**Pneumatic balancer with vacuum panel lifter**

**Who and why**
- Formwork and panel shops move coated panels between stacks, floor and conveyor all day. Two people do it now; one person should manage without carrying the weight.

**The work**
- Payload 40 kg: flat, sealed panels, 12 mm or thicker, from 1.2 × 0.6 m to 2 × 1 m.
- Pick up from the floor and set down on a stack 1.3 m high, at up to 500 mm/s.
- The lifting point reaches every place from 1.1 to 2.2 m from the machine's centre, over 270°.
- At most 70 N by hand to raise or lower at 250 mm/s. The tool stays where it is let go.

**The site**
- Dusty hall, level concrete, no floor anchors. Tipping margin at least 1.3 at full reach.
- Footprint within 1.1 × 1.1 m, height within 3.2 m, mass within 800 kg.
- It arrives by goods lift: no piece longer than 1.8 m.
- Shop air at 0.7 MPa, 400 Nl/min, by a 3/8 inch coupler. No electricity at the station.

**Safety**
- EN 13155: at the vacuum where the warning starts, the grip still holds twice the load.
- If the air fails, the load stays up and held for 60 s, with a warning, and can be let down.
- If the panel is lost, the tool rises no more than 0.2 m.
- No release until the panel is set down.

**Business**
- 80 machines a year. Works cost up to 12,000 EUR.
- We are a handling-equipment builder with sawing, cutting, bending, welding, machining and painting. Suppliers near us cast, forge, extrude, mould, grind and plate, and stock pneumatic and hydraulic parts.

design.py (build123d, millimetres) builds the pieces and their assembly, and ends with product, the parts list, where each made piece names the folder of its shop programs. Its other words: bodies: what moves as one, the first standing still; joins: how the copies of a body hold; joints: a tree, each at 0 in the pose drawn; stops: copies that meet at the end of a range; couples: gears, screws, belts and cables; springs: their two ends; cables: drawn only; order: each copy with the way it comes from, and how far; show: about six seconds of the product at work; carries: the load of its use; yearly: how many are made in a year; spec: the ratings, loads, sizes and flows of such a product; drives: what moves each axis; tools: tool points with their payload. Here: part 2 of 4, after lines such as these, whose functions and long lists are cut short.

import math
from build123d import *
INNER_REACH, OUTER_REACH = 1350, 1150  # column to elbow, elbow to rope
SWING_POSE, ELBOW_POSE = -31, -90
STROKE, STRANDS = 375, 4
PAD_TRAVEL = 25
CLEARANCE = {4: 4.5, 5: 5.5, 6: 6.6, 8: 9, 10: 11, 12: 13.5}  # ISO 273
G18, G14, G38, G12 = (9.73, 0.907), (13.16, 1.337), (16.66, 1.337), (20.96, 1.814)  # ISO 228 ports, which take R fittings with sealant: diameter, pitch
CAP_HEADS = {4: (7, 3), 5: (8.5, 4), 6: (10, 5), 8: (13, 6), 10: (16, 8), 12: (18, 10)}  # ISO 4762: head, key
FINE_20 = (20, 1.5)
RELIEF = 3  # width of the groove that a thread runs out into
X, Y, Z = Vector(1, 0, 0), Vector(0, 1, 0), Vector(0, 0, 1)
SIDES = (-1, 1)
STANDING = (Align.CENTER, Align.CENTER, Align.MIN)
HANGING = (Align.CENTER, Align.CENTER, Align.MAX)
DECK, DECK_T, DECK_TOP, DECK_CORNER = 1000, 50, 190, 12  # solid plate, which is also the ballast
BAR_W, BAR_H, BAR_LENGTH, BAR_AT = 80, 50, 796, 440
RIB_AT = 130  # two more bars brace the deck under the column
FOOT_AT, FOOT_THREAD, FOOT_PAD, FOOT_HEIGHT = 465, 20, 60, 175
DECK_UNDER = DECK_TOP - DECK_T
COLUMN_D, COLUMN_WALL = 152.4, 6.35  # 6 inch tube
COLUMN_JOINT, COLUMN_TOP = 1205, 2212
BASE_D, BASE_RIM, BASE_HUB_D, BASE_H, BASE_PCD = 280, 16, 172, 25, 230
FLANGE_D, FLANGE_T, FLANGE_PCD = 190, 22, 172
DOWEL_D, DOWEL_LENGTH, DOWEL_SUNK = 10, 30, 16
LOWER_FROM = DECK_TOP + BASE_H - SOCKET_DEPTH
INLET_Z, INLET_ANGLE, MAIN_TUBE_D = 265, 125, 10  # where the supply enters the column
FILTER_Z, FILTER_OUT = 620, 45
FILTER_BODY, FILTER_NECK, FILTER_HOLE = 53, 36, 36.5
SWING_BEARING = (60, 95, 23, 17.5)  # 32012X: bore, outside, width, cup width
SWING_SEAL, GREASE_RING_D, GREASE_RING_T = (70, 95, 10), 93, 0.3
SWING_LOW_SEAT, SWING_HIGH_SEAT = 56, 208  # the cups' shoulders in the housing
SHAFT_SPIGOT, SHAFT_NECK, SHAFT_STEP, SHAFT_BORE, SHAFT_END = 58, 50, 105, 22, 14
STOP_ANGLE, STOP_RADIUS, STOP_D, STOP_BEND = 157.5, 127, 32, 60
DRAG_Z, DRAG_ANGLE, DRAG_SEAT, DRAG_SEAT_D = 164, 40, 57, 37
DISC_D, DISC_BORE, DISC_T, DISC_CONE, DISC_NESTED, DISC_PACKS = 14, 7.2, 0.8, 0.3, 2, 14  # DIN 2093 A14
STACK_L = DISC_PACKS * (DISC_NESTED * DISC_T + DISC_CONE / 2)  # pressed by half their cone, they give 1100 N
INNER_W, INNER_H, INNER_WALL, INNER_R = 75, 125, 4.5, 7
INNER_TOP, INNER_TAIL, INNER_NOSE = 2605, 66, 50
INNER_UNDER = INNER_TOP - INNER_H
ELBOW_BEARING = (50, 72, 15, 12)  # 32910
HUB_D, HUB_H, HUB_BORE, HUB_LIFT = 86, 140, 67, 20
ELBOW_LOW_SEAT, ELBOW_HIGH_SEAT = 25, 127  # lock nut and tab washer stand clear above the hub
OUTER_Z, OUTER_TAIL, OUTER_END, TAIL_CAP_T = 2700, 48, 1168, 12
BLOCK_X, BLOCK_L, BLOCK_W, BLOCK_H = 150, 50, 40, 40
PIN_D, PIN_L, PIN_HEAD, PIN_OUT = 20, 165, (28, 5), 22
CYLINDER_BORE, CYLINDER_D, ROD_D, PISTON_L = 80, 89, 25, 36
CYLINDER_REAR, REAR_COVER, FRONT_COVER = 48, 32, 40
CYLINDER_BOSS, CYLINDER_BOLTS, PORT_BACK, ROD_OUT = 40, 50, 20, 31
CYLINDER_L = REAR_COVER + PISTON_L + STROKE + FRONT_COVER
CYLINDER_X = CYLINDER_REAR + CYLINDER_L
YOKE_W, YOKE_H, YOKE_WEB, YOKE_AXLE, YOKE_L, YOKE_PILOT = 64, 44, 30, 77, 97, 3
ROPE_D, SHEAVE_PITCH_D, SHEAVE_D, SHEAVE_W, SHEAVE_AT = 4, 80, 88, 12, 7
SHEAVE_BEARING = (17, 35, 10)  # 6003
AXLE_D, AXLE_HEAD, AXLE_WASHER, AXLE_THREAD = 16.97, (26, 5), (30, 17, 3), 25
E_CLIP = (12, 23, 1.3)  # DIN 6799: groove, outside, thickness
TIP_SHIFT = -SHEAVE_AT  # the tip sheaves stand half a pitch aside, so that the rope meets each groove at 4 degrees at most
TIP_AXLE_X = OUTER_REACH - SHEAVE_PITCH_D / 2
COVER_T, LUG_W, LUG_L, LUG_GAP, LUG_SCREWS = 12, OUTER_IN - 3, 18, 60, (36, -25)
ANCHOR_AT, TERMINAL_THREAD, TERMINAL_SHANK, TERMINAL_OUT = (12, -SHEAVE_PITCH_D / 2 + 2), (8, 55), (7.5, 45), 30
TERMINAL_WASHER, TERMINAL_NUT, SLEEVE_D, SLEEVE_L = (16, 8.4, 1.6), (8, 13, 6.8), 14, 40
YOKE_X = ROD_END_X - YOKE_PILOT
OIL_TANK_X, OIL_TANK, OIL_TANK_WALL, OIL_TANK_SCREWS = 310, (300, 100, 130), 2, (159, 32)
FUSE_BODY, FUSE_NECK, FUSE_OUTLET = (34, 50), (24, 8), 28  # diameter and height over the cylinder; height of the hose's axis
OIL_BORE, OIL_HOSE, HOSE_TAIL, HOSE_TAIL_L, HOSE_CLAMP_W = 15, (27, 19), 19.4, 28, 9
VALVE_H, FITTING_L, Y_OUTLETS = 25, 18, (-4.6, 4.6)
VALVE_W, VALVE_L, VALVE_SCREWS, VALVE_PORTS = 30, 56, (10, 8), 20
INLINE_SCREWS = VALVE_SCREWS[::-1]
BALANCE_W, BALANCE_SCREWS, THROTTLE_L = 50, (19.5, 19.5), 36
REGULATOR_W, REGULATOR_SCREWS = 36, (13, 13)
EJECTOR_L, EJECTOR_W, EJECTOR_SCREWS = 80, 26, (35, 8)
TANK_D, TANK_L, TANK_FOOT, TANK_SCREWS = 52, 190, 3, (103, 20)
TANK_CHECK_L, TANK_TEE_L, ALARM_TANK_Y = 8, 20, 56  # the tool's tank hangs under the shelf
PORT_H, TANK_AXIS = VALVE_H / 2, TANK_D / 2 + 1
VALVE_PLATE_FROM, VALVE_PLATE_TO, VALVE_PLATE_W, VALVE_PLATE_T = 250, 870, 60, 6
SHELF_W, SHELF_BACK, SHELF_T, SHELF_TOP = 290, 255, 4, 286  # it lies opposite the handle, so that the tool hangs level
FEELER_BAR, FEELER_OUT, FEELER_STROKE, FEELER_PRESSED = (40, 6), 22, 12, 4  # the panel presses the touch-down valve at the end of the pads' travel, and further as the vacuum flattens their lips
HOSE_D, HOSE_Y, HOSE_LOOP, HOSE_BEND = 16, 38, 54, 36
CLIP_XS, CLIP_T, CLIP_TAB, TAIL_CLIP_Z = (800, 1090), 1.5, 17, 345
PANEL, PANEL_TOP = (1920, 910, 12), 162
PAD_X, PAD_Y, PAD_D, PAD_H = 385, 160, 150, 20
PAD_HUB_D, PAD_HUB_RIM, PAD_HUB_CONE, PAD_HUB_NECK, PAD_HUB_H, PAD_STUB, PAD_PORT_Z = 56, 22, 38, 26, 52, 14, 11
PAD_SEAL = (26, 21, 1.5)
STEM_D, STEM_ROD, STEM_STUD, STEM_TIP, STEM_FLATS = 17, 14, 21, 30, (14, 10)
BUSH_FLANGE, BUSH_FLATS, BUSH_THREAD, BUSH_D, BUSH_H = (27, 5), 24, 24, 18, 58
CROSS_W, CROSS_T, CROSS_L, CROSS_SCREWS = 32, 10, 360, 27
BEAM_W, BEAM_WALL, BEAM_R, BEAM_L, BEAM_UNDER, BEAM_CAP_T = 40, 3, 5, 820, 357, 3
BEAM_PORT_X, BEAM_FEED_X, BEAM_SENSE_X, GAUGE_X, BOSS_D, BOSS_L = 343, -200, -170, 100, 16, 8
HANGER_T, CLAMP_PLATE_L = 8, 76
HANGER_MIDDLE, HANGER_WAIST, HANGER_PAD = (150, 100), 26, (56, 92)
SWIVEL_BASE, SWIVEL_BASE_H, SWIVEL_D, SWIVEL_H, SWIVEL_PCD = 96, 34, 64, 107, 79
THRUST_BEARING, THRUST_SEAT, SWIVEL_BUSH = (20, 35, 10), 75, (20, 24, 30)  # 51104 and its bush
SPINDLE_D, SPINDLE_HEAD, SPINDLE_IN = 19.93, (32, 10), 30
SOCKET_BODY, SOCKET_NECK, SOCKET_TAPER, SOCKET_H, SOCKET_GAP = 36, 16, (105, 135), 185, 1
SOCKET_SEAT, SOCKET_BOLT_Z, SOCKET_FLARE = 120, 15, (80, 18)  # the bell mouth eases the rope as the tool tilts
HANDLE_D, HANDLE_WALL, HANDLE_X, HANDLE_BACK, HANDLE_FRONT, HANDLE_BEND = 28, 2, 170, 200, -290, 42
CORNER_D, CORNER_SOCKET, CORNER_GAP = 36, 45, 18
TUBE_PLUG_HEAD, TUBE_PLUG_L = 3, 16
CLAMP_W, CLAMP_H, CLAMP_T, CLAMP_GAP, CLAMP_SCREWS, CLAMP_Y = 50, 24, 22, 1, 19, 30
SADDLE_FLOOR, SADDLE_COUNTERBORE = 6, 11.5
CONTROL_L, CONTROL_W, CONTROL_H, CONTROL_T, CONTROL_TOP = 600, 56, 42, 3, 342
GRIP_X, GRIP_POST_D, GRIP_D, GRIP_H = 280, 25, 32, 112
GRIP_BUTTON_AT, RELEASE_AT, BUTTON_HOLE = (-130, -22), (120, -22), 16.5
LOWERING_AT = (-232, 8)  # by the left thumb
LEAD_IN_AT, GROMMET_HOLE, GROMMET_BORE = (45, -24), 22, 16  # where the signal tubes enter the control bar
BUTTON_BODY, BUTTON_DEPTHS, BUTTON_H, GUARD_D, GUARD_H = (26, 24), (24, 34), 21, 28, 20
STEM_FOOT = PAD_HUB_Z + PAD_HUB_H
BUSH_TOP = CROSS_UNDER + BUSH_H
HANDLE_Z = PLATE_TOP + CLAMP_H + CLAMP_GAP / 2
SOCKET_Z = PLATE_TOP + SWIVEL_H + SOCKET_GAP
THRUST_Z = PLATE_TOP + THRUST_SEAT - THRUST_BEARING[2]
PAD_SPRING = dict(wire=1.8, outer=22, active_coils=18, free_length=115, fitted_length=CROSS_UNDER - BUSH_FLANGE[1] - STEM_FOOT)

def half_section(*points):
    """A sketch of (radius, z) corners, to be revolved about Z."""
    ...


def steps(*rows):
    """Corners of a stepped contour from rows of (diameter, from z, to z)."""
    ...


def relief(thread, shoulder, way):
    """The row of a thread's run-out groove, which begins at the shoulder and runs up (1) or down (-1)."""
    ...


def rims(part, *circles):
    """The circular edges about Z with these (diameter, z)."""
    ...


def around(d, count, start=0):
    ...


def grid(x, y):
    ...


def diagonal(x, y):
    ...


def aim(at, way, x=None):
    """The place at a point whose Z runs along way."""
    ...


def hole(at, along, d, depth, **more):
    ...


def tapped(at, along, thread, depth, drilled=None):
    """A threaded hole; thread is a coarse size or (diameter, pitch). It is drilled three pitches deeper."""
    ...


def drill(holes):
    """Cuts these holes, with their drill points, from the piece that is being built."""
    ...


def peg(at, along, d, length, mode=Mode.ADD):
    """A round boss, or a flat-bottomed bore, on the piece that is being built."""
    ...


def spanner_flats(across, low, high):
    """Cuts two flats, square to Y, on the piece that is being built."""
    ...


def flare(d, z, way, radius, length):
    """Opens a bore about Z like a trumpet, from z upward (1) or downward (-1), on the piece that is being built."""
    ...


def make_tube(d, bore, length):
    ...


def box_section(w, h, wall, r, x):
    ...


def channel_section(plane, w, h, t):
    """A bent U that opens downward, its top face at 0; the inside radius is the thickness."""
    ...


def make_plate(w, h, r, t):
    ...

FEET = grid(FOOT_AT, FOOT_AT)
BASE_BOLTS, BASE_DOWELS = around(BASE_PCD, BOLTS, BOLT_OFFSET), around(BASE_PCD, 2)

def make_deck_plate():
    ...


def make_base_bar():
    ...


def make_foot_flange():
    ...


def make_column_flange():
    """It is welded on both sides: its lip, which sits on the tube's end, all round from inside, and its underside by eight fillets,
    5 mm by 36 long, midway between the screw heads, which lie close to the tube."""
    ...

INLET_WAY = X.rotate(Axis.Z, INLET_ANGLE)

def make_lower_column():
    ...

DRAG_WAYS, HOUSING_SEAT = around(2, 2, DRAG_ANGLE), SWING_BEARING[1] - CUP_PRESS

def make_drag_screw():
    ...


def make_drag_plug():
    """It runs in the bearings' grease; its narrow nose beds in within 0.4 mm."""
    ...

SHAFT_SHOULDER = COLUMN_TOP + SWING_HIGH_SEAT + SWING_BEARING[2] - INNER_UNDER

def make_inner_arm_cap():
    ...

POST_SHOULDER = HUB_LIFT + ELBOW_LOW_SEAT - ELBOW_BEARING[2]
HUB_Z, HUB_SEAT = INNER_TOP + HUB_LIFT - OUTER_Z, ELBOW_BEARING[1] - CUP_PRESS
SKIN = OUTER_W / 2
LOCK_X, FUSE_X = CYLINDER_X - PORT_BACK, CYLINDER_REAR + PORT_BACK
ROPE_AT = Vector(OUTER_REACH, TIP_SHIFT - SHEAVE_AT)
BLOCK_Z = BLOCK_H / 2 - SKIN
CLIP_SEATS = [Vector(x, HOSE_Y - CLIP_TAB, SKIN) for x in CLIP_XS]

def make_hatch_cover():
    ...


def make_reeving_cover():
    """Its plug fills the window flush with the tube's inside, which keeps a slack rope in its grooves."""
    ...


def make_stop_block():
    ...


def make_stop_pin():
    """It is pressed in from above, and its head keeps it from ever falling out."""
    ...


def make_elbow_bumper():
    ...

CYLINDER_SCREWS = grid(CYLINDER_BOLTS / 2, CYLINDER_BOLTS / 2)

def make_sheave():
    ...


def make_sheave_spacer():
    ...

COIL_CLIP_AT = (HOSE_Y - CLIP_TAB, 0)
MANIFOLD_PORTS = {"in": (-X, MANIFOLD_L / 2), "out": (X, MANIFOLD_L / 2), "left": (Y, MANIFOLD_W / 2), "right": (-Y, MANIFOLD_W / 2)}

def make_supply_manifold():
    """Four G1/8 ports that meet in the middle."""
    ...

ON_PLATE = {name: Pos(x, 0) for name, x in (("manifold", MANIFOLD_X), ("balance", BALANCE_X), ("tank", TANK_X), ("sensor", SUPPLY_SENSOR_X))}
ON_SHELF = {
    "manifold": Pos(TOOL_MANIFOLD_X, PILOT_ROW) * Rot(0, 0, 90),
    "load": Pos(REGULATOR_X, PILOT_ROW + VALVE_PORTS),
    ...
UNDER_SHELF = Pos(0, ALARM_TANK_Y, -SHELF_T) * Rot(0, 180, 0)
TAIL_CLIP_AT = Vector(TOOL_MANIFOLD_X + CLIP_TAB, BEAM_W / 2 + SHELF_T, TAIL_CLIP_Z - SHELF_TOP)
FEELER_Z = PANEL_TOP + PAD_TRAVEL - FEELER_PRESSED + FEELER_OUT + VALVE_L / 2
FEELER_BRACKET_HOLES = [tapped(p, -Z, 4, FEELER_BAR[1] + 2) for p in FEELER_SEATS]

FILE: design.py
def make_feeler_bracket():
    """It hangs under the beam's middle; its origin lies under the touch-down valve."""
    with BuildPart() as bracket:
        with Locations((0, -VALVE_L / 2)):
            Box(FEELER_BAR[0], BEAM_UNDER - FEELER_Z + VALVE_L / 2, FEELER_BAR[1], align=(Align.CENTER, Align.MIN, Align.MAX))
        drill(FEELER_BRACKET_HOLES)
    return bracket.part


# ================================================================ swivel
ROPE_SOCKET_HOLES = [hole((SOCKET_BODY / 2, 0, SOCKET_BOLT_Z), -X, 6.2, SOCKET_BODY + 2)]
SOCKET_BORE, SOCKET_WAY = (20.1, SPINDLE_IN + 2), (SLEEVE_D + 0.5, 8.5)


def make_rope_socket():
    """The rope's bare end is threaded down through it, takes its stop, and is drawn back until that meets the seat."""
    with BuildPart() as socket:
        outside = steps((SOCKET_BODY, 0, SOCKET_TAPER[0]), (SOCKET_NECK, SOCKET_TAPER[1], SOCKET_H))
        inside = steps((SOCKET_WAY[1], SOCKET_H, SOCKET_SEAT), (SOCKET_WAY[0], SOCKET_SEAT, SOCKET_BORE[1]), (SOCKET_BORE[0], SOCKET_BORE[1], 0))
        revolve(half_section(*outside, *inside), Axis.Z)
        flare(SOCKET_WAY[1], SOCKET_H - SOCKET_FLARE[1], 1, *SOCKET_FLARE)
        chamfer(rims(socket, (SOCKET_BODY, 0), (SOCKET_BORE[0], 0)), 1)
        chamfer(rims(socket, (SOCKET_NECK, SOCKET_H)), 0.5)
        drill(ROPE_SOCKET_HOLES)
    return socket.part


SPINDLE_L = SOCKET_Z + SPINDLE_IN - THRUST_Z
SPINDLE_HOLES = [hole((SPINDLE_D / 2, 0, SOCKET_Z + SOCKET_BOLT_Z - THRUST_Z), -X, 6.2, SPINDLE_D + 2)]


def make_swivel_spindle():
    with BuildPart() as spindle:
        revolve(half_section((0, -SPINDLE_HEAD[1]), *steps((SPINDLE_HEAD[0], -SPINDLE_HEAD[1], 0), (SPINDLE_D, 0, SPINDLE_L)), (0, SPINDLE_L)), Axis.Z)
        chamfer(rims(spindle, (SPINDLE_HEAD[0], -SPINDLE_HEAD[1]), (SPINDLE_D, SPINDLE_L)), 1)
        drill(SPINDLE_HOLES)
    return spindle.part


SWIVEL_SCREWS, SWIVEL_COUNTERBORE = around(SWIVEL_PCD, 4, 45), (11, 12)
SWIVEL_HOLES = [hole(p, Z, CLEARANCE[6], SWIVEL_BASE_H - SWIVEL_COUNTERBORE[1] + 1) for p in SWIVEL_SCREWS]
SWIVEL_COUNTERBORES = [hole(p + Z * SWIVEL_BASE_H, -Z, *SWIVEL_COUNTERBORE, angle=180) for p in SWIVEL_SCREWS]


def make_swivel_housing():
    room, bush = THRUST_BEARING[1] + 0.3, SWIVEL_BUSH[1] - 0.06
    with BuildPart() as housing:
        revolve(half_section(*steps((SWIVEL_BASE, 0, SWIVEL_BASE_H), (SWIVEL_D, SWIVEL_BASE_H, SWIVEL_H), (bush, SWIVEL_H, THRUST_SEAT), (room, THRUST_SEAT, 0))), Axis.Z)
        fillet(rims(housing, (SWIVEL_D, SWIVEL_H)), 5)
        chamfer(rims(housing, (SWIVEL_BASE, SWIVEL_BASE_H)), 2)
        chamfer(rims(housing, (SWIVEL_BASE, 0), (room, 0), (bush, SWIVEL_H)), 0.8)
        drill(SWIVEL_HOLES + SWIVEL_COUNTERBORES)
    return housing.part


# ================================================================ tool frame
BEAM_PORTS = [Vector(i * BEAM_PORT_X, j * BEAM_W / 2) for i in SIDES for j in SIDES]
BEAM_PORTS += [Vector(BEAM_FEED_X, BEAM_W / 2), Vector(BEAM_SENSE_X, BEAM_W / 2), Vector(GAUGE_X, -BEAM_W / 2)]
BEAM_HOLES = [tapped(p, Y * -math.copysign(1, p.Y), G18, BEAM_WALL + 3) for p in BEAM_PORTS]


def make_main_beam():
    """Capped at both ends, it is the vacuum reservoir."""
    with BuildPart() as beam:
        extrude(box_section(BEAM_W, BEAM_W, BEAM_WALL, BEAM_R, -BEAM_L / 2), BEAM_L)
        drill(BEAM_HOLES)
    return beam.part


BOSS_HOLES = [tapped(Z * BOSS_L, -Z, G18, BOSS_L + 2)]


def make_port_boss():
    with BuildPart() as boss:
        Cylinder(BOSS_D / 2, BOSS_L, align=STANDING)
        drill(BOSS_HOLES)
    return boss.part


def make_beam_cap():
    return make_plate(BEAM_W - BEAM_WALL, BEAM_W - BEAM_WALL, BEAM_R - BEAM_WALL / 2, BEAM_CAP_T)


CLAMPS = grid(HANDLE_X, CLAMP_Y)
CLAMP_SEATS = [p + X * (i * CLAMP_SCREWS) for p in CLAMPS for i in SIDES]
HANGER_HOLES = [tapped(p + Z * HANGER_T, -Z, 6, HANGER_T + 2) for p in SWIVEL_SCREWS + CLAMPS]


def make_hanger_plate():
    with BuildPart() as plate:
        with BuildSketch() as outline:
            Rectangle(*HANGER_MIDDLE)
            Rectangle(2 * HANDLE_X, HANGER_WAIST)
            with GridLocations(2 * HANDLE_X, 0, 2, 1):
                Rectangle(*HANGER_PAD)
            fillet(outline.vertices(), 6)
        extrude(amount=HANGER_T)
        drill(HANGER_HOLES)
    return plate.part


CROSS_BAR_HOLES = [
    *[hole((0, j * PAD_Y, CROSS_T), -Z, FINE_20[0] + 0.5, CROSS_T + 2) for j in SIDES],
    *[tapped((0, j * CROSS_SCREWS, CROSS_T), -Z, 6, CROSS_T + 2) for j in SIDES],
]


def make_cross_bar():
    with BuildPart() as bar:
        Box(CROSS_W, CROSS_L, CROSS_T, align=STANDING)
        drill(CROSS_BAR_HOLES)
    return bar.part


CLAMP_PLATE_HOLES = [hole((0, j * CROSS_SCREWS, CROSS_T), -Z, CLEARANCE[6], CROSS_T + 2) for j in SIDES]


def make_clamp_plate():
    with BuildPart() as plate:
        Box(CROSS_W, CLAMP_PLATE_L, CROSS_T, align=STANDING)
        drill(CLAMP_PLATE_HOLES)
    return plate.part


# ================================================================ sprung pad mount
PAD_PASSAGE = hole((0, 0, -PAD_STUB), Z, 10, PAD_STUB + PAD_PORT_Z + 2)
PAD_HUB_TAP = tapped((0, 0, PAD_HUB_H), -Z, 12, STEM_STUD + 3)
PAD_HUB_HOLES = [tapped((PAD_HUB_D / 2, 0, PAD_PORT_Z), -X, G18, 10, PAD_HUB_D / 2 - 2)]


def make_pad_hub():
    with BuildPart() as hub:
        outside = steps((G12[0], -PAD_STUB, -RELIEF), relief(G12, 0, -1), (PAD_HUB_D, 0, PAD_HUB_RIM), (PAD_HUB_NECK, PAD_HUB_CONE, PAD_HUB_H))
        revolve(half_section((0, -PAD_STUB), *outside, (0, PAD_HUB_H)), Axis.Z)
        fillet(rims(hub, (PAD_HUB_D, PAD_HUB_RIM), (PAD_HUB_NECK, PAD_HUB_CONE)), 8)
        chamfer(rims(hub, (G12[0], -PAD_STUB)), 1.3)
        chamfer(rims(hub, (PAD_HUB_D, 0), (PAD_HUB_NECK, PAD_HUB_H)), 0.5)
        drill([PAD_PASSAGE, PAD_HUB_TAP, *PAD_HUB_HOLES])
    return hub.part


STEM_STOP = PAD_SPRING["fitted_length"] - PAD_TRAVEL
STEM_SHOULDER = BUSH_TOP - STEM_FOOT


def make_pad_stem():
    rod, tip = STEM_ROD - 0.08, STEM_SHOULDER + STEM_TIP
    with BuildPart() as stem:
        outside = steps((12, -STEM_STUD, -RELIEF), relief(12, 0, -1), (STEM_D, 0, STEM_STOP), (rod, STEM_STOP, STEM_SHOULDER), relief(10, STEM_SHOULDER, 1), (10, STEM_SHOULDER + RELIEF, tip))
        revolve(half_section((0, -STEM_STUD), *outside, (0, tip)), Axis.Z)
        chamfer(rims(stem, (12, -STEM_STUD), (10, tip)), 1.2)
        chamfer(rims(stem, (STEM_D, STEM_STOP)), 0.3)
        spanner_flats(STEM_FLATS[0], 0, STEM_FLATS[1])
    return stem.part


def make_stem_bush():
    d, t = BUSH_FLANGE
    with BuildPart() as bush:
        revolve(half_section(*steps((d, -t, 0), relief(FINE_20, 0, 1), (FINE_20[0], RELIEF, BUSH_THREAD - 1), (BUSH_D, BUSH_THREAD, BUSH_H), (STEM_ROD, BUSH_H, -t))), Axis.Z)
        chamfer(rims(bush, (d, -t), (BUSH_D, BUSH_H), (STEM_ROD, BUSH_H), (STEM_ROD, -t)), 0.4)
        spanner_flats(BUSH_FLATS, -t, 0)
    return bush.part


def make_pad_spring():
    return make_tube(PAD_SPRING["outer"], PAD_SPRING["outer"] - 2 * PAD_SPRING["wire"], PAD_SPRING["fitted_length"])


# ================================================================ handle
HANDLE_RUN, HANDLE_DROP = HANDLE_BACK - CORNER_GAP - HANDLE_FRONT, HANDLE_Z - CONTROL_TOP - TUBE_PLUG_HEAD
CROSS_TUBE_L = 2 * (HANDLE_X - CORNER_GAP)


def make_handle_tube():
    with BuildPart() as tube:
        with BuildLine(Plane.XZ) as path:
            FilletPolyline((0, 0), (HANDLE_RUN, 0), (HANDLE_RUN, -HANDLE_DROP), radius=HANDLE_BEND)
        with BuildSketch(Plane.YZ):
            Circle(HANDLE_D / 2)
            Circle(HANDLE_D / 2 - HANDLE_WALL, mode=Mode.SUBTRACT)
        sweep(path=path.line)
    return tube.part


TUBE_PLUG_D = HANDLE_D - 2 * HANDLE_WALL - 0.3
TUBE_PLUG_TAP = tapped((0, 0, TUBE_PLUG_L), -Z, 8, TUBE_PLUG_L + 3)


def make_tube_plug():
    with BuildPart() as plug:
        revolve(half_section((0, 0), *steps((HANDLE_D, 0, TUBE_PLUG_HEAD), (TUBE_PLUG_D, TUBE_PLUG_HEAD, TUBE_PLUG_L)), (0, TUBE_PLUG_L)), Axis.Z)
        chamfer(rims(plug, (HANDLE_D, 0), (TUBE_PLUG_D, TUBE_PLUG_L)), 0.8)
        drill([TUBE_PLUG_TAP])
    return plug.part


def make_cross_tube():
    return make_tube(HANDLE_D, HANDLE_D - 2 * HANDLE_WALL, CROSS_TUBE_L)


CLAMP_CAP_HOLES = [hole((i * CLAMP_SCREWS, 0, CLAMP_T / 2), Y, CLEARANCE[5], CLAMP_H + 2) for i in SIDES]
SADDLE_HOLES = [
    *[tapped((i * CLAMP_SCREWS, CLAMP_H, CLAMP_T / 2), -Y, 5, 13) for i in SIDES],
    hole((0, CLAMP_H, CLAMP_T / 2), -Y, SADDLE_COUNTERBORE, CLAMP_H - SADDLE_FLOOR, angle=180),
    hole((0, CLAMP_H, CLAMP_T / 2), -Y, CLEARANCE[6], CLAMP_H + 2),
]


def make_clamp_half(holes):
    with BuildPart() as half:
        with BuildSketch() as outline:
            Rectangle(CLAMP_W, CLAMP_H, align=(Align.CENTER, Align.MIN))
            fillet(outline.vertices().group_by(Axis.Y)[0], 1.5)
            with Locations((0, CLAMP_H + CLAMP_GAP / 2)):
                Circle(HANDLE_D / 2, mode=Mode.SUBTRACT)
        extrude(amount=CLAMP_T)
        drill(holes)
    return half.part


def make_clamp_saddle():
    return make_clamp_half(SADDLE_HOLES)


def make_clamp_cap():
    return make_clamp_half(CLAMP_CAP_HOLES)


CONTROL_SCREWS = [Vector(i * x, 0) for x in (HANDLE_X, GRIP_X) for i in SIDES]
WALL_HOLES = [(*GRIP_BUTTON_AT, -1, BUTTON_HOLE), (*RELEASE_AT, -1, BUTTON_HOLE), (*LEAD_IN_AT, 1, GROMMET_HOLE)]


def make_control_bar():
    """A tray that opens downward, its top face on z = 0."""
    bend = 2 * CONTROL_T
    with BuildPart() as bar:
        extrude(channel_section(Plane.YZ, CONTROL_W, CONTROL_H, CONTROL_T), CONTROL_L / 2 - bend, both=True)
        extrude(channel_section(Plane.XZ, CONTROL_L, CONTROL_H, CONTROL_T), CONTROL_W / 2 - bend, both=True)
        with Locations(*CONTROL_SCREWS):
            Hole(CLEARANCE[8] / 2)
        with Locations(LOWERING_AT):
            Hole(BUTTON_HOLE / 2)
        for x, z, side, d in WALL_HOLES:
            peg((x, 0, z), Y * side, d, CONTROL_W, Mode.SUBTRACT)
    return bar.part


GRIP_POST_TAP = tapped((0, 0, 0), Z, 8, 18)


def make_grip_post():
    with BuildPart() as post:
        Cylinder(GRIP_POST_D / 2, GRIP_H, align=STANDING)
        chamfer(post.edges().filter_by(GeomType.CIRCLE), 1)
        drill([GRIP_POST_TAP])
    return post.part


# ================================================================ bought: fasteners
BUTTON_HEADS = {4: (7.6, 2.2, 2.5), 6: (10.5, 3.3, 4), 8: (14, 4.4, 5)}  # ISO 7380: head, height, key


def hexagon(across, z=0):
    with BuildSketch(Plane.XY.offset(z)) as sketch:
        RegularPolygon(across / 2, 6, major_radius=False)
    return sketch.sketch


def make_cap_screw(d, length):
    head, key = CAP_HEADS[d]
    with BuildPart() as screw:
        revolve(half_section((0, -length), *steps((d, -length, 0), (head, 0, d)), (0, d)), Axis.Z)
        chamfer(rims(screw, (head, d), (d, -length)), d / 12)
        extrude(hexagon(key, d), -0.55 * d, mode=Mode.SUBTRACT)
    return screw.part


def make_button_screw(d, length):
    head, high, key = BUTTON_HEADS[d]
    with BuildPart() as screw:
        revolve(half_section((0, -length), *steps((d, -length, 0), (head, 0, 0.25 * high)), (0.38 * head, 0.65 * high), (0.65 * key, high), (0, high)), Axis.Z)
        extrude(hexagon(key, high), -0.6 * high, mode=Mode.SUBTRACT)
    return screw.part


def make_nut(d, across, high, collar=0):
    with BuildPart() as nut:
        extrude(hexagon(across), high)
        if collar:
            Cylinder(0.45 * across, high + collar, align=STANDING)
        Hole(d / 2)
    return nut.part


def make_dowel(d, length):
    with BuildPart() as pin:
        Cylinder(d / 2, length, align=STANDING)
        chamfer(pin.edges().filter_by(GeomType.CIRCLE), d / 10)
    return pin.part


def make_e_clip():
    groove, outside, t = E_CLIP
    with BuildPart() as clip:
        add(make_tube(outside, groove, t))
        Box(outside, 0.84 * groove, t, align=(Align.MIN, Align.CENTER, Align.MIN), mode=Mode.SUBTRACT)
    return clip.part


def make_levelling_foot():
    with BuildPart() as foot:
        revolve(half_section((0, 0), *steps((FOOT_PAD, 0, 6)), (14, 14), *steps((FOOT_THREAD, 14, FOOT_HEIGHT)), (0, FOOT_HEIGHT)), Axis.Z)
        extrude(hexagon(24, 14), 10)
    return foot.part


def make_lock_nut(nut):
    d, pitch, outside, high, washer, tab = nut
    with BuildPart() as ring:
        add(make_tube(outside, d, high))
        chamfer(rims(ring, (outside, 0)), 2.5)
        with PolarLocations(outside / 2, 4):
            Box(6, tab - 0.5, high, align=STANDING, mode=Mode.SUBTRACT)
    return ring.part


def make_tab_washer(nut):
    """Its inner tab lies in the shaft's slot, one outer tab is bent into the nut."""
    d, pitch, outside, high, washer, tab = nut
    with BuildPart() as ring:
        add(make_tube(outside - 7, d + 0.2, washer))
        with PolarLocations(outside / 2 - 1.5, 13):
            Box(6, tab - 2, washer, align=STANDING)
        with Locations((outside / 2 + 1.5 - washer, 0)):
            Box(2 * washer, tab - 2, high / 2, align=STANDING)
        with Locations((d / 2, 0)):
            Box(5, tab, washer, align=STANDING)
    return ring.part


# ================================================================ bought: bearings and seals
def raceway(bearing):
    """The two ends of a tapered bearing's outer raceway; the cone's back face is z = 0."""
    d, outside, width, cup = bearing
    return [(d / 2 + share * (outside - d) / 2, z) for share, z in ((0.85, width - cup), (0.6, width - 2))]


def make_cone(bearing):
    d, outside, width, cup = bearing
    rib = d / 2 + 0.45 * (outside - d) / 2
    with BuildPart() as cone:
        rollers = [(r - 0.04, z) for r, z in raceway(bearing)]
        revolve(half_section((d / 2, 0), (rib, 0), (rib, 2.5), *rollers, (d / 2 + 4, width - 2), (d / 2 + 4, width), (d / 2, width)), Axis.Z)
        chamfer(rims(cone, (d, 0), (d, width)), 1)
    return cone.part


def make_cup(bearing):
    d, outside, width, cup = bearing
    wide, narrow = raceway(bearing)
    with BuildPart() as ring:
        revolve(half_section(wide, *steps((outside, width - cup, width)), (narrow[0], width), narrow), Axis.Z)
        chamfer(rims(ring, (outside, width)), 1)
    return ring.part


def make_lip_seal(d, outside, width):
    with BuildPart() as seal:
        revolve(half_section(*steps((outside, 0, width)), (d / 2 + 2, width), (d / 2 - 0.2, 2.5), (d / 2 + 1.5, 1), (d / 2 + 4, width - 2), *steps((outside - 4, width - 2, 0))), Axis.Z)
    return seal.part


def make_grease_ring():
    """It is clamped under the cone, and its rim runs on the cup's face."""
    d, outside, width, cup = SWING_BEARING
    with BuildPart() as ring:
        revolve(half_section(*steps((d + 0.2, 0, GREASE_RING_T), (GREASE_RING_D, GREASE_RING_T, cup - width), (GREASE_RING_D - 2 * GREASE_RING_T, cup - width, 0))), Axis.Z)
    return ring.part


def make_gland():
    with BuildPart() as gland:
        revolve(half_section((0, -9), *steps((FINE_20[0], -9, 0), (22, 0, 20)), (8, 26), (0, 26)), Axis.Z)
        extrude(hexagon(24), 5)
        extrude(hexagon(24, 10), 9)
        Hole(MAIN_TUBE_D / 2)
    return gland.part


def make_grommet(wall):
    with BuildPart() as grommet:
        revolve(half_section(*steps((GROMMET_HOLE + 4, -2, 0), (GROMMET_HOLE, 0, wall), (GROMMET_HOLE + 1.6, wall, wall + 2), (GROMMET_BORE, wall + 2, -2))), Axis.Z)
        chamfer(rims(grommet, (GROMMET_HOLE + 1.6, wall + 2)), 1.2)
    return grommet.part


def make_blanking_plug(d, barbs):
    """Its barbs, at these depths, catch in a bore or behind a wall."""
    with BuildPart() as plug:
        teeth = [corner for z in barbs for corner in ((d / 2 - 0.2, -z - 2.5), (d / 2 + 0.4, -z), (d / 2 - 0.2, -z))]
        revolve(half_section((0, -barbs[0] - 2.5), *teeth, (d / 2 - 0.2, 0), *steps((d + 6, 0, 1.5)), (0, 1.5)), Axis.Z)
    return plug.part


def make_o_ring(bore, cord):
    with BuildPart() as ring:
        Torus((bore + cord) / 2, cord / 2)
    return ring.part


# ================================================================ bought: cylinder, valves and fittings
CYLINDER_THREADS = [
    *[tapped(p, -Z, 10, 20) for p in CYLINDER_SCREWS],
    tapped((0, CYLINDER_D / 2, LOCK_X - CYLINDER_X), -Y, G38, 12, 14),
    tapped((0, CYLINDER_D / 2, FUSE_X - CYLINDER_X), -Y, G12, 12, 26),
]
ROD_THREAD = tapped((0, 0, 0), -Z, 12, 32)


def make_lift_cylinder():
    """Its front face is z = 0. Air on the rod side lifts; the rear room's oil passes the recoil fuse, and each full lift drives any air out of it."""
    front, rear = -FRONT_COVER, REAR_COVER - CYLINDER_L
    outside = steps((CYLINDER_D, -CYLINDER_L, rear), (CYLINDER_D - 2, rear, front), (CYLINDER_D, front, 0), (CYLINDER_BOSS, 0, 13))
    with BuildPart() as cylinder:
        revolve(half_section((0, -CYLINDER_L), *outside, *steps((ROD_D + 0.1, 13, front), (CYLINDER_BORE, front, rear)), (0, rear)), Axis.Z)
        for x, y, way, d in ((LOCK_X, 30, -Z, 8), (FUSE_X, 25, Z, 18)):
            peg((0, y, x - CYLINDER_X), way, d, FRONT_COVER, Mode.SUBTRACT)
        drill(CYLINDER_THREADS)
    return cylinder.part


def make_piston_rod():
    """The rod's end is z = 0. The piston has a seal groove."""
    face = -(ROD_OUT + FRONT_COVER + STROKE)
    back, piston = face - PISTON_L, CYLINDER_BORE - 0.1
    with BuildPart() as rod:
        revolve(half_section((0, back), *steps((piston, back, back + 12), (piston - 3, back + 12, back + 18), (piston, back + 18, face), (ROD_D, face, 0)), (0, 0)), Axis.Z)
        drill([ROD_THREAD])
        spanner_flats(22, -16, -4)
    return rod.part


def make_rope_terminal():
    """The stud's end is z = 0."""
    (d, threaded), (shank, swaged) = TERMINAL_THREAD, TERMINAL_SHANK
    end = -threaded - swaged
    with BuildPart() as terminal:
        revolve(half_section((0, -threaded), *steps((ROPE_D, -threaded, end), (shank, end, -threaded), (d, -threaded, 0)), (0, 0)), Axis.Z)
        chamfer(rims(terminal, (d, 0), (shank, end)), 0.8)
    return terminal.part


def make_rope_stop():
    """Its cap, with the spanner flats, drives a cone into the rope's strands."""
    with BuildPart() as stop:
        add(make_tube(SLEEVE_D, ROPE_D, SLEEVE_L))
        chamfer(rims(stop, (SLEEVE_D, 0), (SLEEVE_D, SLEEVE_L)), 0.8)
        spanner_flats(SLEEVE_D - 2, 0, 10)
    return stop.part


def spout(at, way, d=4):
    """A push-in port that stands on a valve's face: its mouth, its way out and its tube's diameter."""
    return Vector(at) + way * (d + 8), way, d


def side_spout(x, y, d=4):
    return spout((x, y, PORT_H), X * math.copysign(1, x), d)


def top_spout(x, y):
    return spout((x, y, VALVE_H), Z)


def spouts(ports):
    for mouth, way, d in ports.values():
        peg(mouth, -way, d + 5, d + 11)
        peg(mouth, -way, d, 8, Mode.SUBTRACT)


def valve_body(length, width, screws, ports, threads=()):
    """Begins a valve that lies on z = 0."""
    add(make_plate(length, width, 2, VALVE_H))
    with Locations(*diagonal(*screws)):
        Hole(CLEARANCE[4] / 2)
    spouts(ports)
    drill(threads)


FLANK = VALVE_W / 2
LOCK_PORTS = {"in": spout((0, -13, 28), -Y, 8), "pilot": spout((0, -13, 48), -Y), "let-down": spout((13, 0, 22), X)}
BALANCE_PORTS = {"out": side_spout(BALANCE_W / 2, 0, 8), "pilot": spout((-15, BALANCE_W / 2, PORT_H), Y)}
BALANCE_THREADS = [tapped((-BALANCE_W / 2, 0, PORT_H), X, G14, 10), tapped((6, BALANCE_W / 2, PORT_H), -Y, G14, 10)]
TANK_PORTS = {"in": spout((-TANK_L / 2 - TANK_CHECK_L, 0, TANK_AXIS), -X), "out": spout((TANK_L / 2, 0, TANK_AXIS), X)}
TANK_TEE_X = -TANK_L / 2 - TANK_CHECK_L - TANK_TEE_L
ALARM_TANK_PORTS = {**TANK_PORTS, "in": spout((TANK_TEE_X, 0, TANK_AXIS), -X), "in tee": spout((TANK_TEE_X + 7, -7, TANK_AXIS), -Y)}
SENSOR_PORTS = {"pilot": side_spout(-FLANK, -VALVE_PORTS), "in": side_spout(-FLANK, 0), "out": side_spout(-FLANK, VALVE_PORTS)}
SENSOR_THREADS = [tapped((FLANK, -VALVE_PORTS, PORT_H), -X, G18, 7)]

REGULATOR_PORTS = {"in": side_spout(REGULATOR_W / 2, 0), "out": side_spout(-REGULATOR_W / 2, 0)}
SELECTOR_PORTS = {"load": side_spout(FLANK, VALVE_PORTS), "preset": side_spout(FLANK, -VALVE_PORTS), "pilot": top_spout(0, VALVE_PORTS), "out": top_spout(0, -VALVE_PORTS)}
WARNING_PORTS = {"in": top_spout(0, VALVE_PORTS), "pilot": top_spout(0, -VALVE_PORTS)}
WARNING_THREADS = [tapped((0, -VALVE_L / 2, PORT_H), Y, G18, 7)]
MEMORY_PORTS = {
    "in": side_spout(FLANK, 0, 8), "in tee": side_spout(FLANK, VALVE_PORTS), "out": side_spout(-FLANK, 0, 8), "idle": side_spout(-FLANK, VALVE_PORTS),
    "set": top_spout(0, VALVE_PORTS), "reset": top_spout(5, -VALVE_PORTS), "reset tee": top_spout(-5, -VALVE_PORTS),
}
BLOW_OFF_PORTS = {"in": side_spout(VALVE_L / 2, 0), "pilot": top_spout(VALVE_PORTS, 0), "out": top_spout(-VALVE_PORTS, 0)}
ARMING_PORTS = {"in": side_spout(-VALVE_L / 2, 0), "out": top_spout(-VALVE_PORTS, 0), "set": top_spout(VALVE_PORTS, 0), "reset": side_spout(VALVE_L / 2, 0)}
EJECTOR_PORTS = {"in": side_spout(EJECTOR_L / 2, 0, 8), "vacuum": side_spout(-EJECTOR_L / 2, 0, 8), "blow-off": top_spout(24, 0), "in tee": top_spout(10, 0)}
FEELER_PORTS = {"in": top_spout(0, VALVE_PORTS), "out": side_spout(FLANK, VALVE_PORTS)}
BUTTON_PORTS = {name: spout((BUTTON_BODY[0] / 2, y, -14), X) for name, y in (("in", -6), ("out", 6))}
LOWERING_PORTS = {name: spout((BUTTON_BODY[0] / 2, y, z), X) for name, y, z in (("in", 6, -17), ("out", 6, -27), ("pressed", -6, -7), ("feed", -6, -17), ("let-down", -6, -27))}


def make_lock_valve():
    """The let-down port lies on the cylinder's side of its seat; the knob on top is its manual release, for service."""
    with BuildPart() as valve:
        revolve(half_section((0, -10), *steps((G38[0], -10, 0), (22, 0, 14), (26, 14, 55), (9, 55, 70)), (0, 70)), Axis.Z)
        extrude(hexagon(19, 55), 7)
        spouts(LOCK_PORTS)
    return valve.part


def make_screw_in(thread, sunk, across, d, length, bore):
    """A throttle, silencer or whistle: its thread below z = 0, a hexagon and a barrel."""
    with BuildPart() as unit:
        revolve(half_section((0, -sunk), *steps((thread[0], -sunk, 0), (d, 0, length)), (0, length)), Axis.Z)
        chamfer(rims(unit, (d, length)), d / 8)
        extrude(hexagon(across, length / 4), length / 4)
        Hole(bore / 2)
    return unit.part


def make_recoil_fuse():
    """Its body swivels on the hollow screw, so that the hose tail can be turned along X."""
    (d, high), (neck, shoulder) = FUSE_BODY, FUSE_NECK
    with BuildPart() as fuse:
        revolve(half_section((0, -10), *steps((G12[0], -10, 0), (neck, 0, shoulder), (d, shoulder, high)), (0, high)), Axis.Z)
        chamfer(rims(fuse, (d, shoulder), (d, high)), 2)
        extrude(hexagon(24, high), 8)
        peg(Z * FUSE_OUTLET, X, HOSE_TAIL, d / 2 + HOSE_TAIL_L)
        peg(Z * -10, Z, OIL_BORE, high, Mode.SUBTRACT)
        peg(Z * FUSE_OUTLET, X, OIL_BORE - 0.5, d / 2 + HOSE_TAIL_L, Mode.SUBTRACT)
    return fuse.part


OIL_AXIS = CYLINDER_D / 2 + FUSE_OUTLET
OIL_HOSE_FROM, OIL_HOSE_TO = FUSE_X + FUSE_BODY[0] / 2 + 2, OIL_TANK_X - OIL_TANK[0] / 2 - 2


def make_oil_tank():
    """The hose tail lies under the lowest oil level; the cap on top breathes, and the sight glass looks to the side."""
    length, width, high = OIL_TANK
    tail, wall = Vector(-length / 2, 0, OIL_AXIS - SKIN), OIL_TANK_WALL
    with BuildPart() as tank:
        add(make_plate(length, width, 10, high))
        add(make_plate(2 * OIL_TANK_SCREWS[0] + 16, 2 * OIL_TANK_SCREWS[1] + 14, 5, TANK_FOOT))
        peg(tail, -X, HOSE_TAIL, HOSE_TAIL_L)
        peg((length / 3, 0, high), Z, 36, 14)
        peg((0, width / 2, high / 2), Y, 24, 4)
        add(Pos(0, 0, wall) * make_plate(length - 2 * wall, width - 2 * wall, 10 - wall, high - 2 * wall), mode=Mode.SUBTRACT)
        peg(tail + X * wall, -X, OIL_BORE, HOSE_TAIL_L + wall, Mode.SUBTRACT)
        peg((length / 3, 0, high - wall), Z, 5, 14 + wall, Mode.SUBTRACT)
        with Locations(*grid(*OIL_TANK_SCREWS)):
            Hole(CLEARANCE[4] / 2)
    return tank.part


def make_hose_clamp():
    """Its band lies round Z; the worm's housing stands on it along X."""
    d = OIL_HOSE[0]
    with BuildPart() as clamp:
        add(make_tube(d + 1.4, d, HOSE_CLAMP_W))
        with Locations((d / 2 + 0.3, 0)):
            Box(8, 14, HOSE_CLAMP_W, align=(Align.MIN, Align.CENTER, Align.MIN))
        peg((d / 2 + 4.5, 0, HOSE_CLAMP_W / 2), Y, 7, 13)
    return clamp.part


def make_feed_throttle():
    with BuildPart() as throttle:
        add(make_screw_in(G14, 8, 17, 16, THROTTLE_L, 5))
        peg((0, 0, THROTTLE_L), -Z, 8, 8, Mode.SUBTRACT)
        peg((6, 0, 24), X, 9, 16)
    return throttle.part


def make_balance_valve():
    with BuildPart() as valve:
        valve_body(BALANCE_W, BALANCE_W, BALANCE_SCREWS, BALANCE_PORTS, BALANCE_THREADS)
        revolve(half_section((0, VALVE_H), *steps((BALANCE_W - 6, VALVE_H, 42)), (12, 50), (0, 50)), Axis.Z)
    return valve.part


def make_air_tank(ports, inlet):
    """The barrel at its inlet holds the check valve."""
    with BuildPart() as tank:
        peg((-TANK_L / 2, 0, TANK_AXIS), X, TANK_D, TANK_L)
        fillet(tank.edges().filter_by(GeomType.CIRCLE), 12)
        peg((-TANK_L / 2, 0, TANK_AXIS), -X, 14, inlet)
        with Locations(*[(i * (TANK_SCREWS[0] - 12), 0) for i in SIDES]):
            Box(40, TANK_D, TANK_FOOT, align=STANDING)
        with Locations(*diagonal(*TANK_SCREWS)):
            Hole(CLEARANCE[4] / 2)
        spouts(ports)
    return tank.part


def make_sensing_valve(ports, threads=()):
    """The screw at its end sets the pressure at which it switches."""
    with BuildPart() as valve:
        valve_body(VALVE_W, VALVE_L, VALVE_SCREWS, ports, threads)
        peg((0, VALVE_L / 2, PORT_H), Y, 20, 8)
        peg((0, VALVE_L / 2, PORT_H), Y, 10, 16)
    return valve.part


def make_memory_valve():
    with BuildPart() as valve:
        valve_body(VALVE_W, VALVE_L, VALVE_SCREWS, MEMORY_PORTS)
        for way in (Y, -Y):
            peg(way * (VALVE_L / 2) + Z * PORT_H, way, 18, 5)
    return valve.part


def make_inline_valve(ports):
    with BuildPart() as valve:
        valve_body(VALVE_L, VALVE_W, INLINE_SCREWS, ports)
    return valve.part


def make_ejector():
    """The bowl on top is its filter, the barrel at its side the silencer."""
    with BuildPart() as ejector:
        valve_body(EJECTOR_L, EJECTOR_W, EJECTOR_SCREWS, EJECTOR_PORTS)
        peg((-16, 0, VALVE_H), Z, 22, 24)
        peg((0, EJECTOR_W / 2, PORT_H), Y, 16, 20)
    return ejector.part


def make_regulator():
    with BuildPart() as regulator:
        valve_body(REGULATOR_W, REGULATOR_W, REGULATOR_SCREWS, REGULATOR_PORTS)
        revolve(half_section((0, VALVE_H), *steps((24, VALVE_H, 48), (14, 48, 52), (26, 52, 70)), (0, 70)), Axis.Z)
        chamfer(rims(regulator, (26, 70)), 2)
    return regulator.part


PLUNGER_AT, PLUNGER_D, PLUNGER_HEAD = aim((0, -VALVE_L / 2, PORT_H), -Y), 8, (10, -6, -2)


def make_touch_down_valve():
    head, back, front = PLUNGER_HEAD
    mouth, way = PLUNGER_AT.position, -Y
    with BuildPart() as valve:
        valve_body(VALVE_W, VALVE_L, VALVE_SCREWS, FEELER_PORTS)
        peg(mouth, way, 14, 6)
        peg(mouth + way * front, way, PLUNGER_D + 0.1, FEELER_OUT, Mode.SUBTRACT)
        peg(mouth + way * front, -way, head + 0.2, front - back + FEELER_STROKE, Mode.SUBTRACT)
    return valve.part


def make_touch_down_plunger():
    with BuildPart() as plunger:
        revolve(half_section((0, PLUNGER_HEAD[1]), *steps(PLUNGER_HEAD, (PLUNGER_D, PLUNGER_HEAD[2], FEELER_OUT)), (0, FEELER_OUT)), Axis.Z)
        fillet(rims(plunger, (PLUNGER_D, FEELER_OUT)), 2)
    return plunger.part


def make_gauge():
    with BuildPart() as gauge:
        revolve(half_section((0, -6), *steps((G18[0], -6, 8), (40, 8, 28), (36, 28, 27)), (0, 27)), Axis.Z)
        fillet(rims(gauge, (40, 8)), 3)
        extrude(hexagon(12), 8)
    return gauge.part


FILTER_PORT = tapped((-FILTER_BODY / 2, 0, 0), X, G38, 12)


def make_filter_regulator():
    half = FILTER_BODY / 2
    with BuildPart() as unit:
        Box(FILTER_BODY, FILTER_BODY, FILTER_BODY)
        fillet(unit.edges().filter_by(Axis.Z), 6)
        bowl = [(0, -135), *steps((10, -135, -120)), (16, -118), *steps((44, -108, -half))]
        revolve(half_section(*bowl, *steps((FILTER_NECK, -half, half + 14), (32, half + 14, half + 55)), (0, half + 55)), Axis.Z)
        peg((0, half, 0), Y, 40, 22)
        peg((half, 0, 0), X, 18, FITTING_L)
        peg((half + FITTING_L, 0, 0), -X, MAIN_TUBE_D, 12, Mode.SUBTRACT)
        drill([FILTER_PORT])
    return unit.part


def make_shut_off_valve():
    """Its thread points down Z, its knob up Z, and the 3/8 inch coupler plug along X."""
    with BuildPart() as valve:
        revolve(half_section((0, -10), *steps((G38[0], -10, 0), (32, 0, 30), (42, 30, 72)), (0, 72)), Axis.Z)
        fillet(rims(valve, (42, 72)), 4)
        peg(Z * 15, X, 19, 32)
        peg(Z * 15, X, 12, 55)
    return valve.part


def make_fitting(d, tubes=(0,)):
    """A push-in fitting with its R1/8 thread below z = 0; two tubes make it a Y."""
    with BuildPart() as fitting:
        peg((0, 0, -6), Z, G18[0], 6)
        peg((0, 0, 0), Z, 13, 6)
        for x in tubes:
            peg((x, 0, 6), Z, d + 5.5, FITTING_L - 6)
        peg((0, 0, -6), Z, 6, 8, Mode.SUBTRACT)
        peg((0, 0, 1.5), Z, 10.5, 3, Mode.SUBTRACT)
        for x in tubes:
            peg((x, 0, 2), Z, 0.65 * d, FITTING_L, Mode.SUBTRACT)
            peg((x, 0, 8), Z, d, FITTING_L, Mode.SUBTRACT)
    return fitting.part


def make_elbow_fitting(thread, sunk, d, out, reach):
    with BuildPart() as fitting:
        peg((0, 0, -sunk), Z, thread, sunk)
        peg((0, 0, 0), Z, thread + 4, 5)
        peg((0, 0, 5), Z, d + 7, out + d / 2 - 1)
        peg((0, 0, out), X, d + 6, reach)
        peg((0, 0, -sunk), Z, d - 2, sunk + out + d / 2 - 0.5, Mode.SUBTRACT)
        peg((0, 0, out), X, d - 2.5, reach, Mode.SUBTRACT)
        peg((reach, 0, out), -X, d, 12, Mode.SUBTRACT)
    return fitting.part


def make_button_valve(depth, ports):
    """The panel's inner face is z = 0; the ports point along X."""
    with BuildPart() as valve:
        Box(*BUTTON_BODY, depth, align=HANGING)
        revolve(half_section((0, 0), *steps((16, 0, 12), (9, 12, 15), (14, 15, BUTTON_H)), (0, BUTTON_H)), Axis.Z)
        spouts(ports)
    return valve.part


def make_button_guard():
    """It is the button's nut, with a collar that stands 2 mm higher than the button."""
    with BuildPart() as guard:
        revolve(half_section(*steps((GUARD_D, 0, GUARD_H), (GUARD_D - 4, GUARD_H, 8), (16, 8, 0))), Axis.Z)
        chamfer(rims(guard, (GUARD_D, GUARD_H)), 0.8)
    return guard.part


def make_hose_clip():
    """A P-clip: its tab lies on z = 0 round the screw, the hose runs along X."""
    with BuildPart() as clip:
        with BuildSketch(Plane.YZ):
            with Locations((-6, 0)):
                Rectangle(CLIP_TAB + 6, CLIP_T, align=Align.MIN)
            with Locations((CLIP_TAB, HOSE_D / 2 + CLIP_T)):
                Circle(HOSE_D / 2 + CLIP_T)
                Circle(HOSE_D / 2, mode=Mode.SUBTRACT)
        extrude(amount=6, both=True)
        Hole(CLEARANCE[4] / 2)
    return clip.part


# ================================================================ bought: pads and handle parts
def make_suction_pad():
    with BuildPart() as pad:
        skirt = [(PAD_D / 2 - 5, 0), (PAD_D / 2, 0), (PAD_D / 2, 3), (PAD_D / 2 - 16, 11), (PAD_D / 2 - 22, 12), (PAD_D / 2 - 25, PAD_H)]
        revolve(half_section(*skirt, *steps((G12[0], PAD_H, 5)), (PAD_D / 2 - 24, 5)), Axis.Z)
        fillet(rims(pad, (PAD_D - 50, PAD_H)), 3)
    return pad.part


def make_handle_corner():
    """Sockets along X and Y for the 28 mm tube."""
    with BuildPart() as corner:
        peg((-CORNER_D / 2 - 4, 0), X, CORNER_D, CORNER_SOCKET + CORNER_D / 2 + 4)
        fillet(corner.edges().sort_by(Axis.X)[0], 5)
        peg((0, 0), Y, CORNER_D - 1, CORNER_SOCKET)
        for way in (X, Y):
            peg(way * CORNER_GAP, way, HANDLE_D + 0.3, CORNER_SOCKET, Mode.SUBTRACT)
    return corner.part


def make_hand_grip():
    with BuildPart() as grip:
        outside = steps((GRIP_D + 8, 0, 5), (GRIP_D, 5, GRIP_H - 3), (GRIP_D + 8, GRIP_H - 3, GRIP_H + 4))
        revolve(half_section(*outside, (0, GRIP_H + 4), (0, GRIP_H), *steps((GRIP_POST_D - 0.4, GRIP_H, 0))), Axis.Z)
        fillet(rims(grip, (GRIP_D + 8, GRIP_H + 4), (GRIP_D + 8, 5)), 2.5)
    return grip.part


def make_panel():
    with BuildPart() as panel:
        Box(*PANEL, align=HANGING)
    return panel.part


# ================================================================ places
INNER = Pos(0, 0, INNER_TOP - INNER_H / 2) * Rot(0, 0, SWING_POSE)
OUTER = Rot(0, 0, SWING_POSE) * Pos(INNER_REACH, 0, OUTER_Z) * Rot(0, 0, ELBOW_POSE)
TOOL = Pos((OUTER * Pos(ROPE_AT)).position - Z * OUTER_Z)


def forward(x, y=0, z=0):
    """On the outer arm: Z runs toward the tip, X across and Y up."""
    return OUTER * aim((x, y, z), X, Y)


def across(x, y, side=1):
    """On the outer arm's middle plane, with Z along an axle."""
    return OUTER * aim((x, y, 0), Y * side)


HOUSING = Pos(0, 0, COLUMN_TOP) * Rot(0, 0, STOP_ANGLE)
SHAFT = Rot(0, 0, SWING_POSE) * Pos(0, 0, INNER_UNDER)
POST = Rot(0, 0, SWING_POSE) * Pos(INNER_REACH, 0, INNER_TOP)
HUB = OUTER * Pos(0, 0, HUB_Z)
FILTER = Pos(0, COLUMN_D / 2 + FILTER_OUT, FILTER_Z)
INLET = aim(INLET_WAY * (COLUMN_D / 2) + Z * INLET_Z, INLET_WAY, Z)
BAR = Pos(0, HANDLE_FRONT, CONTROL_TOP)
CONTROL = TOOL * BAR
YOKE_AXLE_X = YOKE_X + YOKE_AXLE
SHEAVES = [(x, y, j) for x, y in ((YOKE_AXLE_X, 0), (TIP_AXLE_X, TIP_SHIFT)) for j in SIDES]
PADS = [TOOL * Pos(p) * Rot(0, 0, 180 if p.X > 0 else 0) for p in grid(PAD_X, PAD_Y)]
DRAGS = [HOUSING * aim(way * (SWING_BEARING[0] / 2) + Z * DRAG_Z, way) for way in DRAG_WAYS] + [OUTER * aim(X * (-ELBOW_BEARING[0] / 2), -X)]
DRAG_NUT_Z = [DRAG_SEAT - SWING_BEARING[0] / 2] * 2 + [OUTER_TAIL + TAIL_CAP_T - ELBOW_BEARING[0] / 2]
SWING_BEARINGS = [SHAFT * Pos(0, 0, COLUMN_TOP + SWING_LOW_SEAT - SWING_BEARING[2] - INNER_UNDER), SHAFT * aim(Z * SHAFT_SHOULDER, -Z, X)]
ELBOW_BEARINGS = [POST * Pos(0, 0, POST_SHOULDER), POST * aim(Z * (HUB_LIFT + ELBOW_HIGH_SEAT + ELBOW_BEARING[2]), -Z, -X)]
GREASE_RING = SWING_BEARINGS[0] * Rot(180, 0, 0)
SWING_WASHER, ELBOW_WASHER = GREASE_RING * Pos(0, 0, GREASE_RING_T), ELBOW_BEARINGS[1] * Rot(180, 0, 0)
BLOCKS = [OUTER * Pos(BLOCK_X, j * SKIN, BLOCK_Z) * Rot(0, 0, 90 - 90 * j) for j in SIDES]
PINS = [place * Pos(0, PIN_OUT, BLOCK_H / 2) for place in BLOCKS]
FAIRLEAD = OUTER * Pos(ROPE_AT - Z * SKIN)
ANCHOR = forward(OUTER_END + COVER_T, *ANCHOR_AT)
BOSSES = [aim(p + Z * (BEAM_UNDER + BEAM_W / 2), Y * p.Y, X) for p in BEAM_PORTS]
*PAD_PORTS, FEED_PORT, SENSE_PORT, GAUGE_PORT = [place * Pos(0, 0, BOSS_L) for place in BOSSES]
PAD_ELBOW = (14, 22)  # from the hub to the outlet's axis, and its reach
VALVE_PLATE, SHELF = aim((0, -SKIN - VALVE_PLATE_T), -Y, X), Pos(0, 0, SHELF_TOP)
ON_ARM = {"lock": Pos(LOCK_X, 0, CYLINDER_D / 2), **{name: VALVE_PLATE * place for name, place in ON_PLATE.items()}}
ON_TOOL = {
    **{name: SHELF * place for name, place in ON_SHELF.items()},
    **{name: BAR * aim((x, CONTROL_T - CONTROL_W / 2, z), -Y, X * -x) for name, (x, z) in (("grip", GRIP_BUTTON_AT), ("release", RELEASE_AT))},
    "alarm tank": SHELF * UNDER_SHELF,
    "lowering": BAR * Pos(*LOWERING_AT, -CONTROL_T),
    "feeler": aim((0, -FEELER_BAR[1] / 2, FEELER_Z), -Y, X),
}
CLIPS = [*[OUTER * Pos(p) for p in CLIP_SEATS], OUTER * aim((OUTER_END + COVER_T, *COIL_CLIP_AT), X, -Z), TOOL * SHELF * aim(TAIL_CLIP_AT, Y, -Z)]


def port(name):
    """A port of the supply manifold; a fitting's X lies level with it."""
    way, reach = MANIFOLD_PORTS[name]
    return aim(way * reach + Z * PORT_H, way, Z.cross(way))


def screwed_into(tapping):
    return aim(tapping["at"], -Vector(tapping["along"]), Z)


ARM_PORTS, TOOL_PORTS = ({name: places["manifold"] * port(name) for name in MANIFOLD_PORTS} for places in (ON_ARM, ON_TOOL))
FEED_THROTTLE, EXHAUST_THROTTLE = (ON_ARM["balance"] * screwed_into(tapping) for tapping in BALANCE_THREADS)

if __name__ == "__main__":
    base_bar, foot, column_flange = make_base_bar(), make_levelling_foot(), make_column_flange()
    foot_nut, dowel, stop_pin = make_nut(FOOT_THREAD, 30, 18), make_dowel(DOWEL_D, DOWEL_LENGTH), make_stop_pin()
    swing_cone, swing_cup, elbow_cone, elbow_cup = make_cone(SWING_BEARING), make_cup(SWING_BEARING), make_cone(ELBOW_BEARING), make_cup(ELBOW_BEARING)
    drag_screw, drag_plug, drag_spring, shaft_plug = make_drag_screw(), make_drag_plug(), make_tube(DISC_D, DISC_BORE, STACK_L), make_blanking_plug(SHAFT_BORE, (8, 5, 2))
    arm_cap, stop_block, elbow_bumper, terminal_nut = make_inner_arm_cap(), make_stop_block(), make_elbow_bumper(), make_nut(*TERMINAL_NUT)
    sheave, spacer, port_boss, pad_seal = make_sheave(), make_sheave_spacer(), make_port_boss(), make_tube(*PAD_SEAL)
    inner_ring, outer_ring = make_tube(22.8, SHEAVE_BEARING[0], SHEAVE_BEARING[2]), make_tube(SHEAVE_BEARING[1], 23.2, SHEAVE_BEARING[2])
    axle_washer, axle_nut = make_tube(*AXLE_WASHER), make_nut(16, 24, 14.8, 4.8)
    manifold, regulator, whistle, hose_clip = make_supply_manifold(), make_regulator(), make_screw_in(G18, 6, 14, 13, 30, 4), make_hose_clip()
    hatch_cover, reeving_cover, hose_clamp = make_hatch_cover(), make_reeving_cover(), make_hose_clamp()
    fitting_8, y_fitting, pad_elbow = make_fitting(8), make_fitting(4, Y_OUTLETS), make_elbow_fitting(G18[0], 6, 8, *PAD_ELBOW)
    beam_cap, cross_bar, clamp_plate, clamp_saddle, clamp_cap = make_beam_cap(), make_cross_bar(), make_clamp_plate(), make_clamp_saddle(), make_clamp_cap()
    pad, pad_hub, pad_stem, stem_bush, pad_spring = make_suction_pad(), make_pad_hub(), make_pad_stem(), make_stem_bush(), make_pad_spring()
    thin_nut, stem_washer, stem_nut = make_nut(20, 30, 10), make_tube(20, 10.5, 2), make_nut(10, 16, 8.4, 3)
    handle_tube, corner, handle_plug = make_handle_tube(), make_handle_corner(), make_tube_plug()
    grip_post, hand_grip, button_valve, button_guard = make_grip_post(), make_hand_grip(), make_button_valve(BUTTON_DEPTHS[0], BUTTON_PORTS), make_button_guard()
    cap = {size: make_cap_screw(*size) for size in ((4, 6), (4, 30), (5, 8), (5, 16), (5, 35), (6, 30), (6, 45), (6, 60), (8, 12), (10, 20), (10, 40), (12, 40))}
    button = {size: make_button_screw(*size) for size in ((4, 6), (4, 8), (4, 12), (6, 12), (8, 16))}

    assembly = Compound(children=[
        Pos(0, 0, DECK_UNDER) * make_deck_plate(),  # Deck plate-1
        *[Rot(0, 0, 90 * k) * Pos(0, BAR_AT, DECK_UNDER - BAR_H / 2) * base_bar for k in range(4)],  # Base bar
        *[Rot(0, 0, 90 * i) * Pos(0, RIB_AT, DECK_UNDER - BAR_H / 2) * base_bar for i in SIDES],  # Base bar
        *[Pos(p) * foot for p in FEET],  # Levelling foot
        *[aim(p + Z * DECK_UNDER, -Z) * foot_nut for p in FEET],  # Foot nut
        *[Pos(p + Z * (DECK_TOP - DOWEL_SUNK)) * dowel for p in BASE_DOWELS],  # Base dowel
        Pos(0, 0, DECK_TOP) * make_foot_flange(),  # Foot flange-1
        *[Pos(p + Z * (DECK_TOP + BASE_RIM)) * cap[12, 40] for p in BASE_BOLTS],  # Base screw
        Pos(0, 0, LOWER_FROM) * make_lower_column(),  # Lower column-1
        *[Pos(0, 0, z - FLANGE_T) * column_flange for z in (COLUMN_JOINT, COLUMN_TOP)],  # Column flange
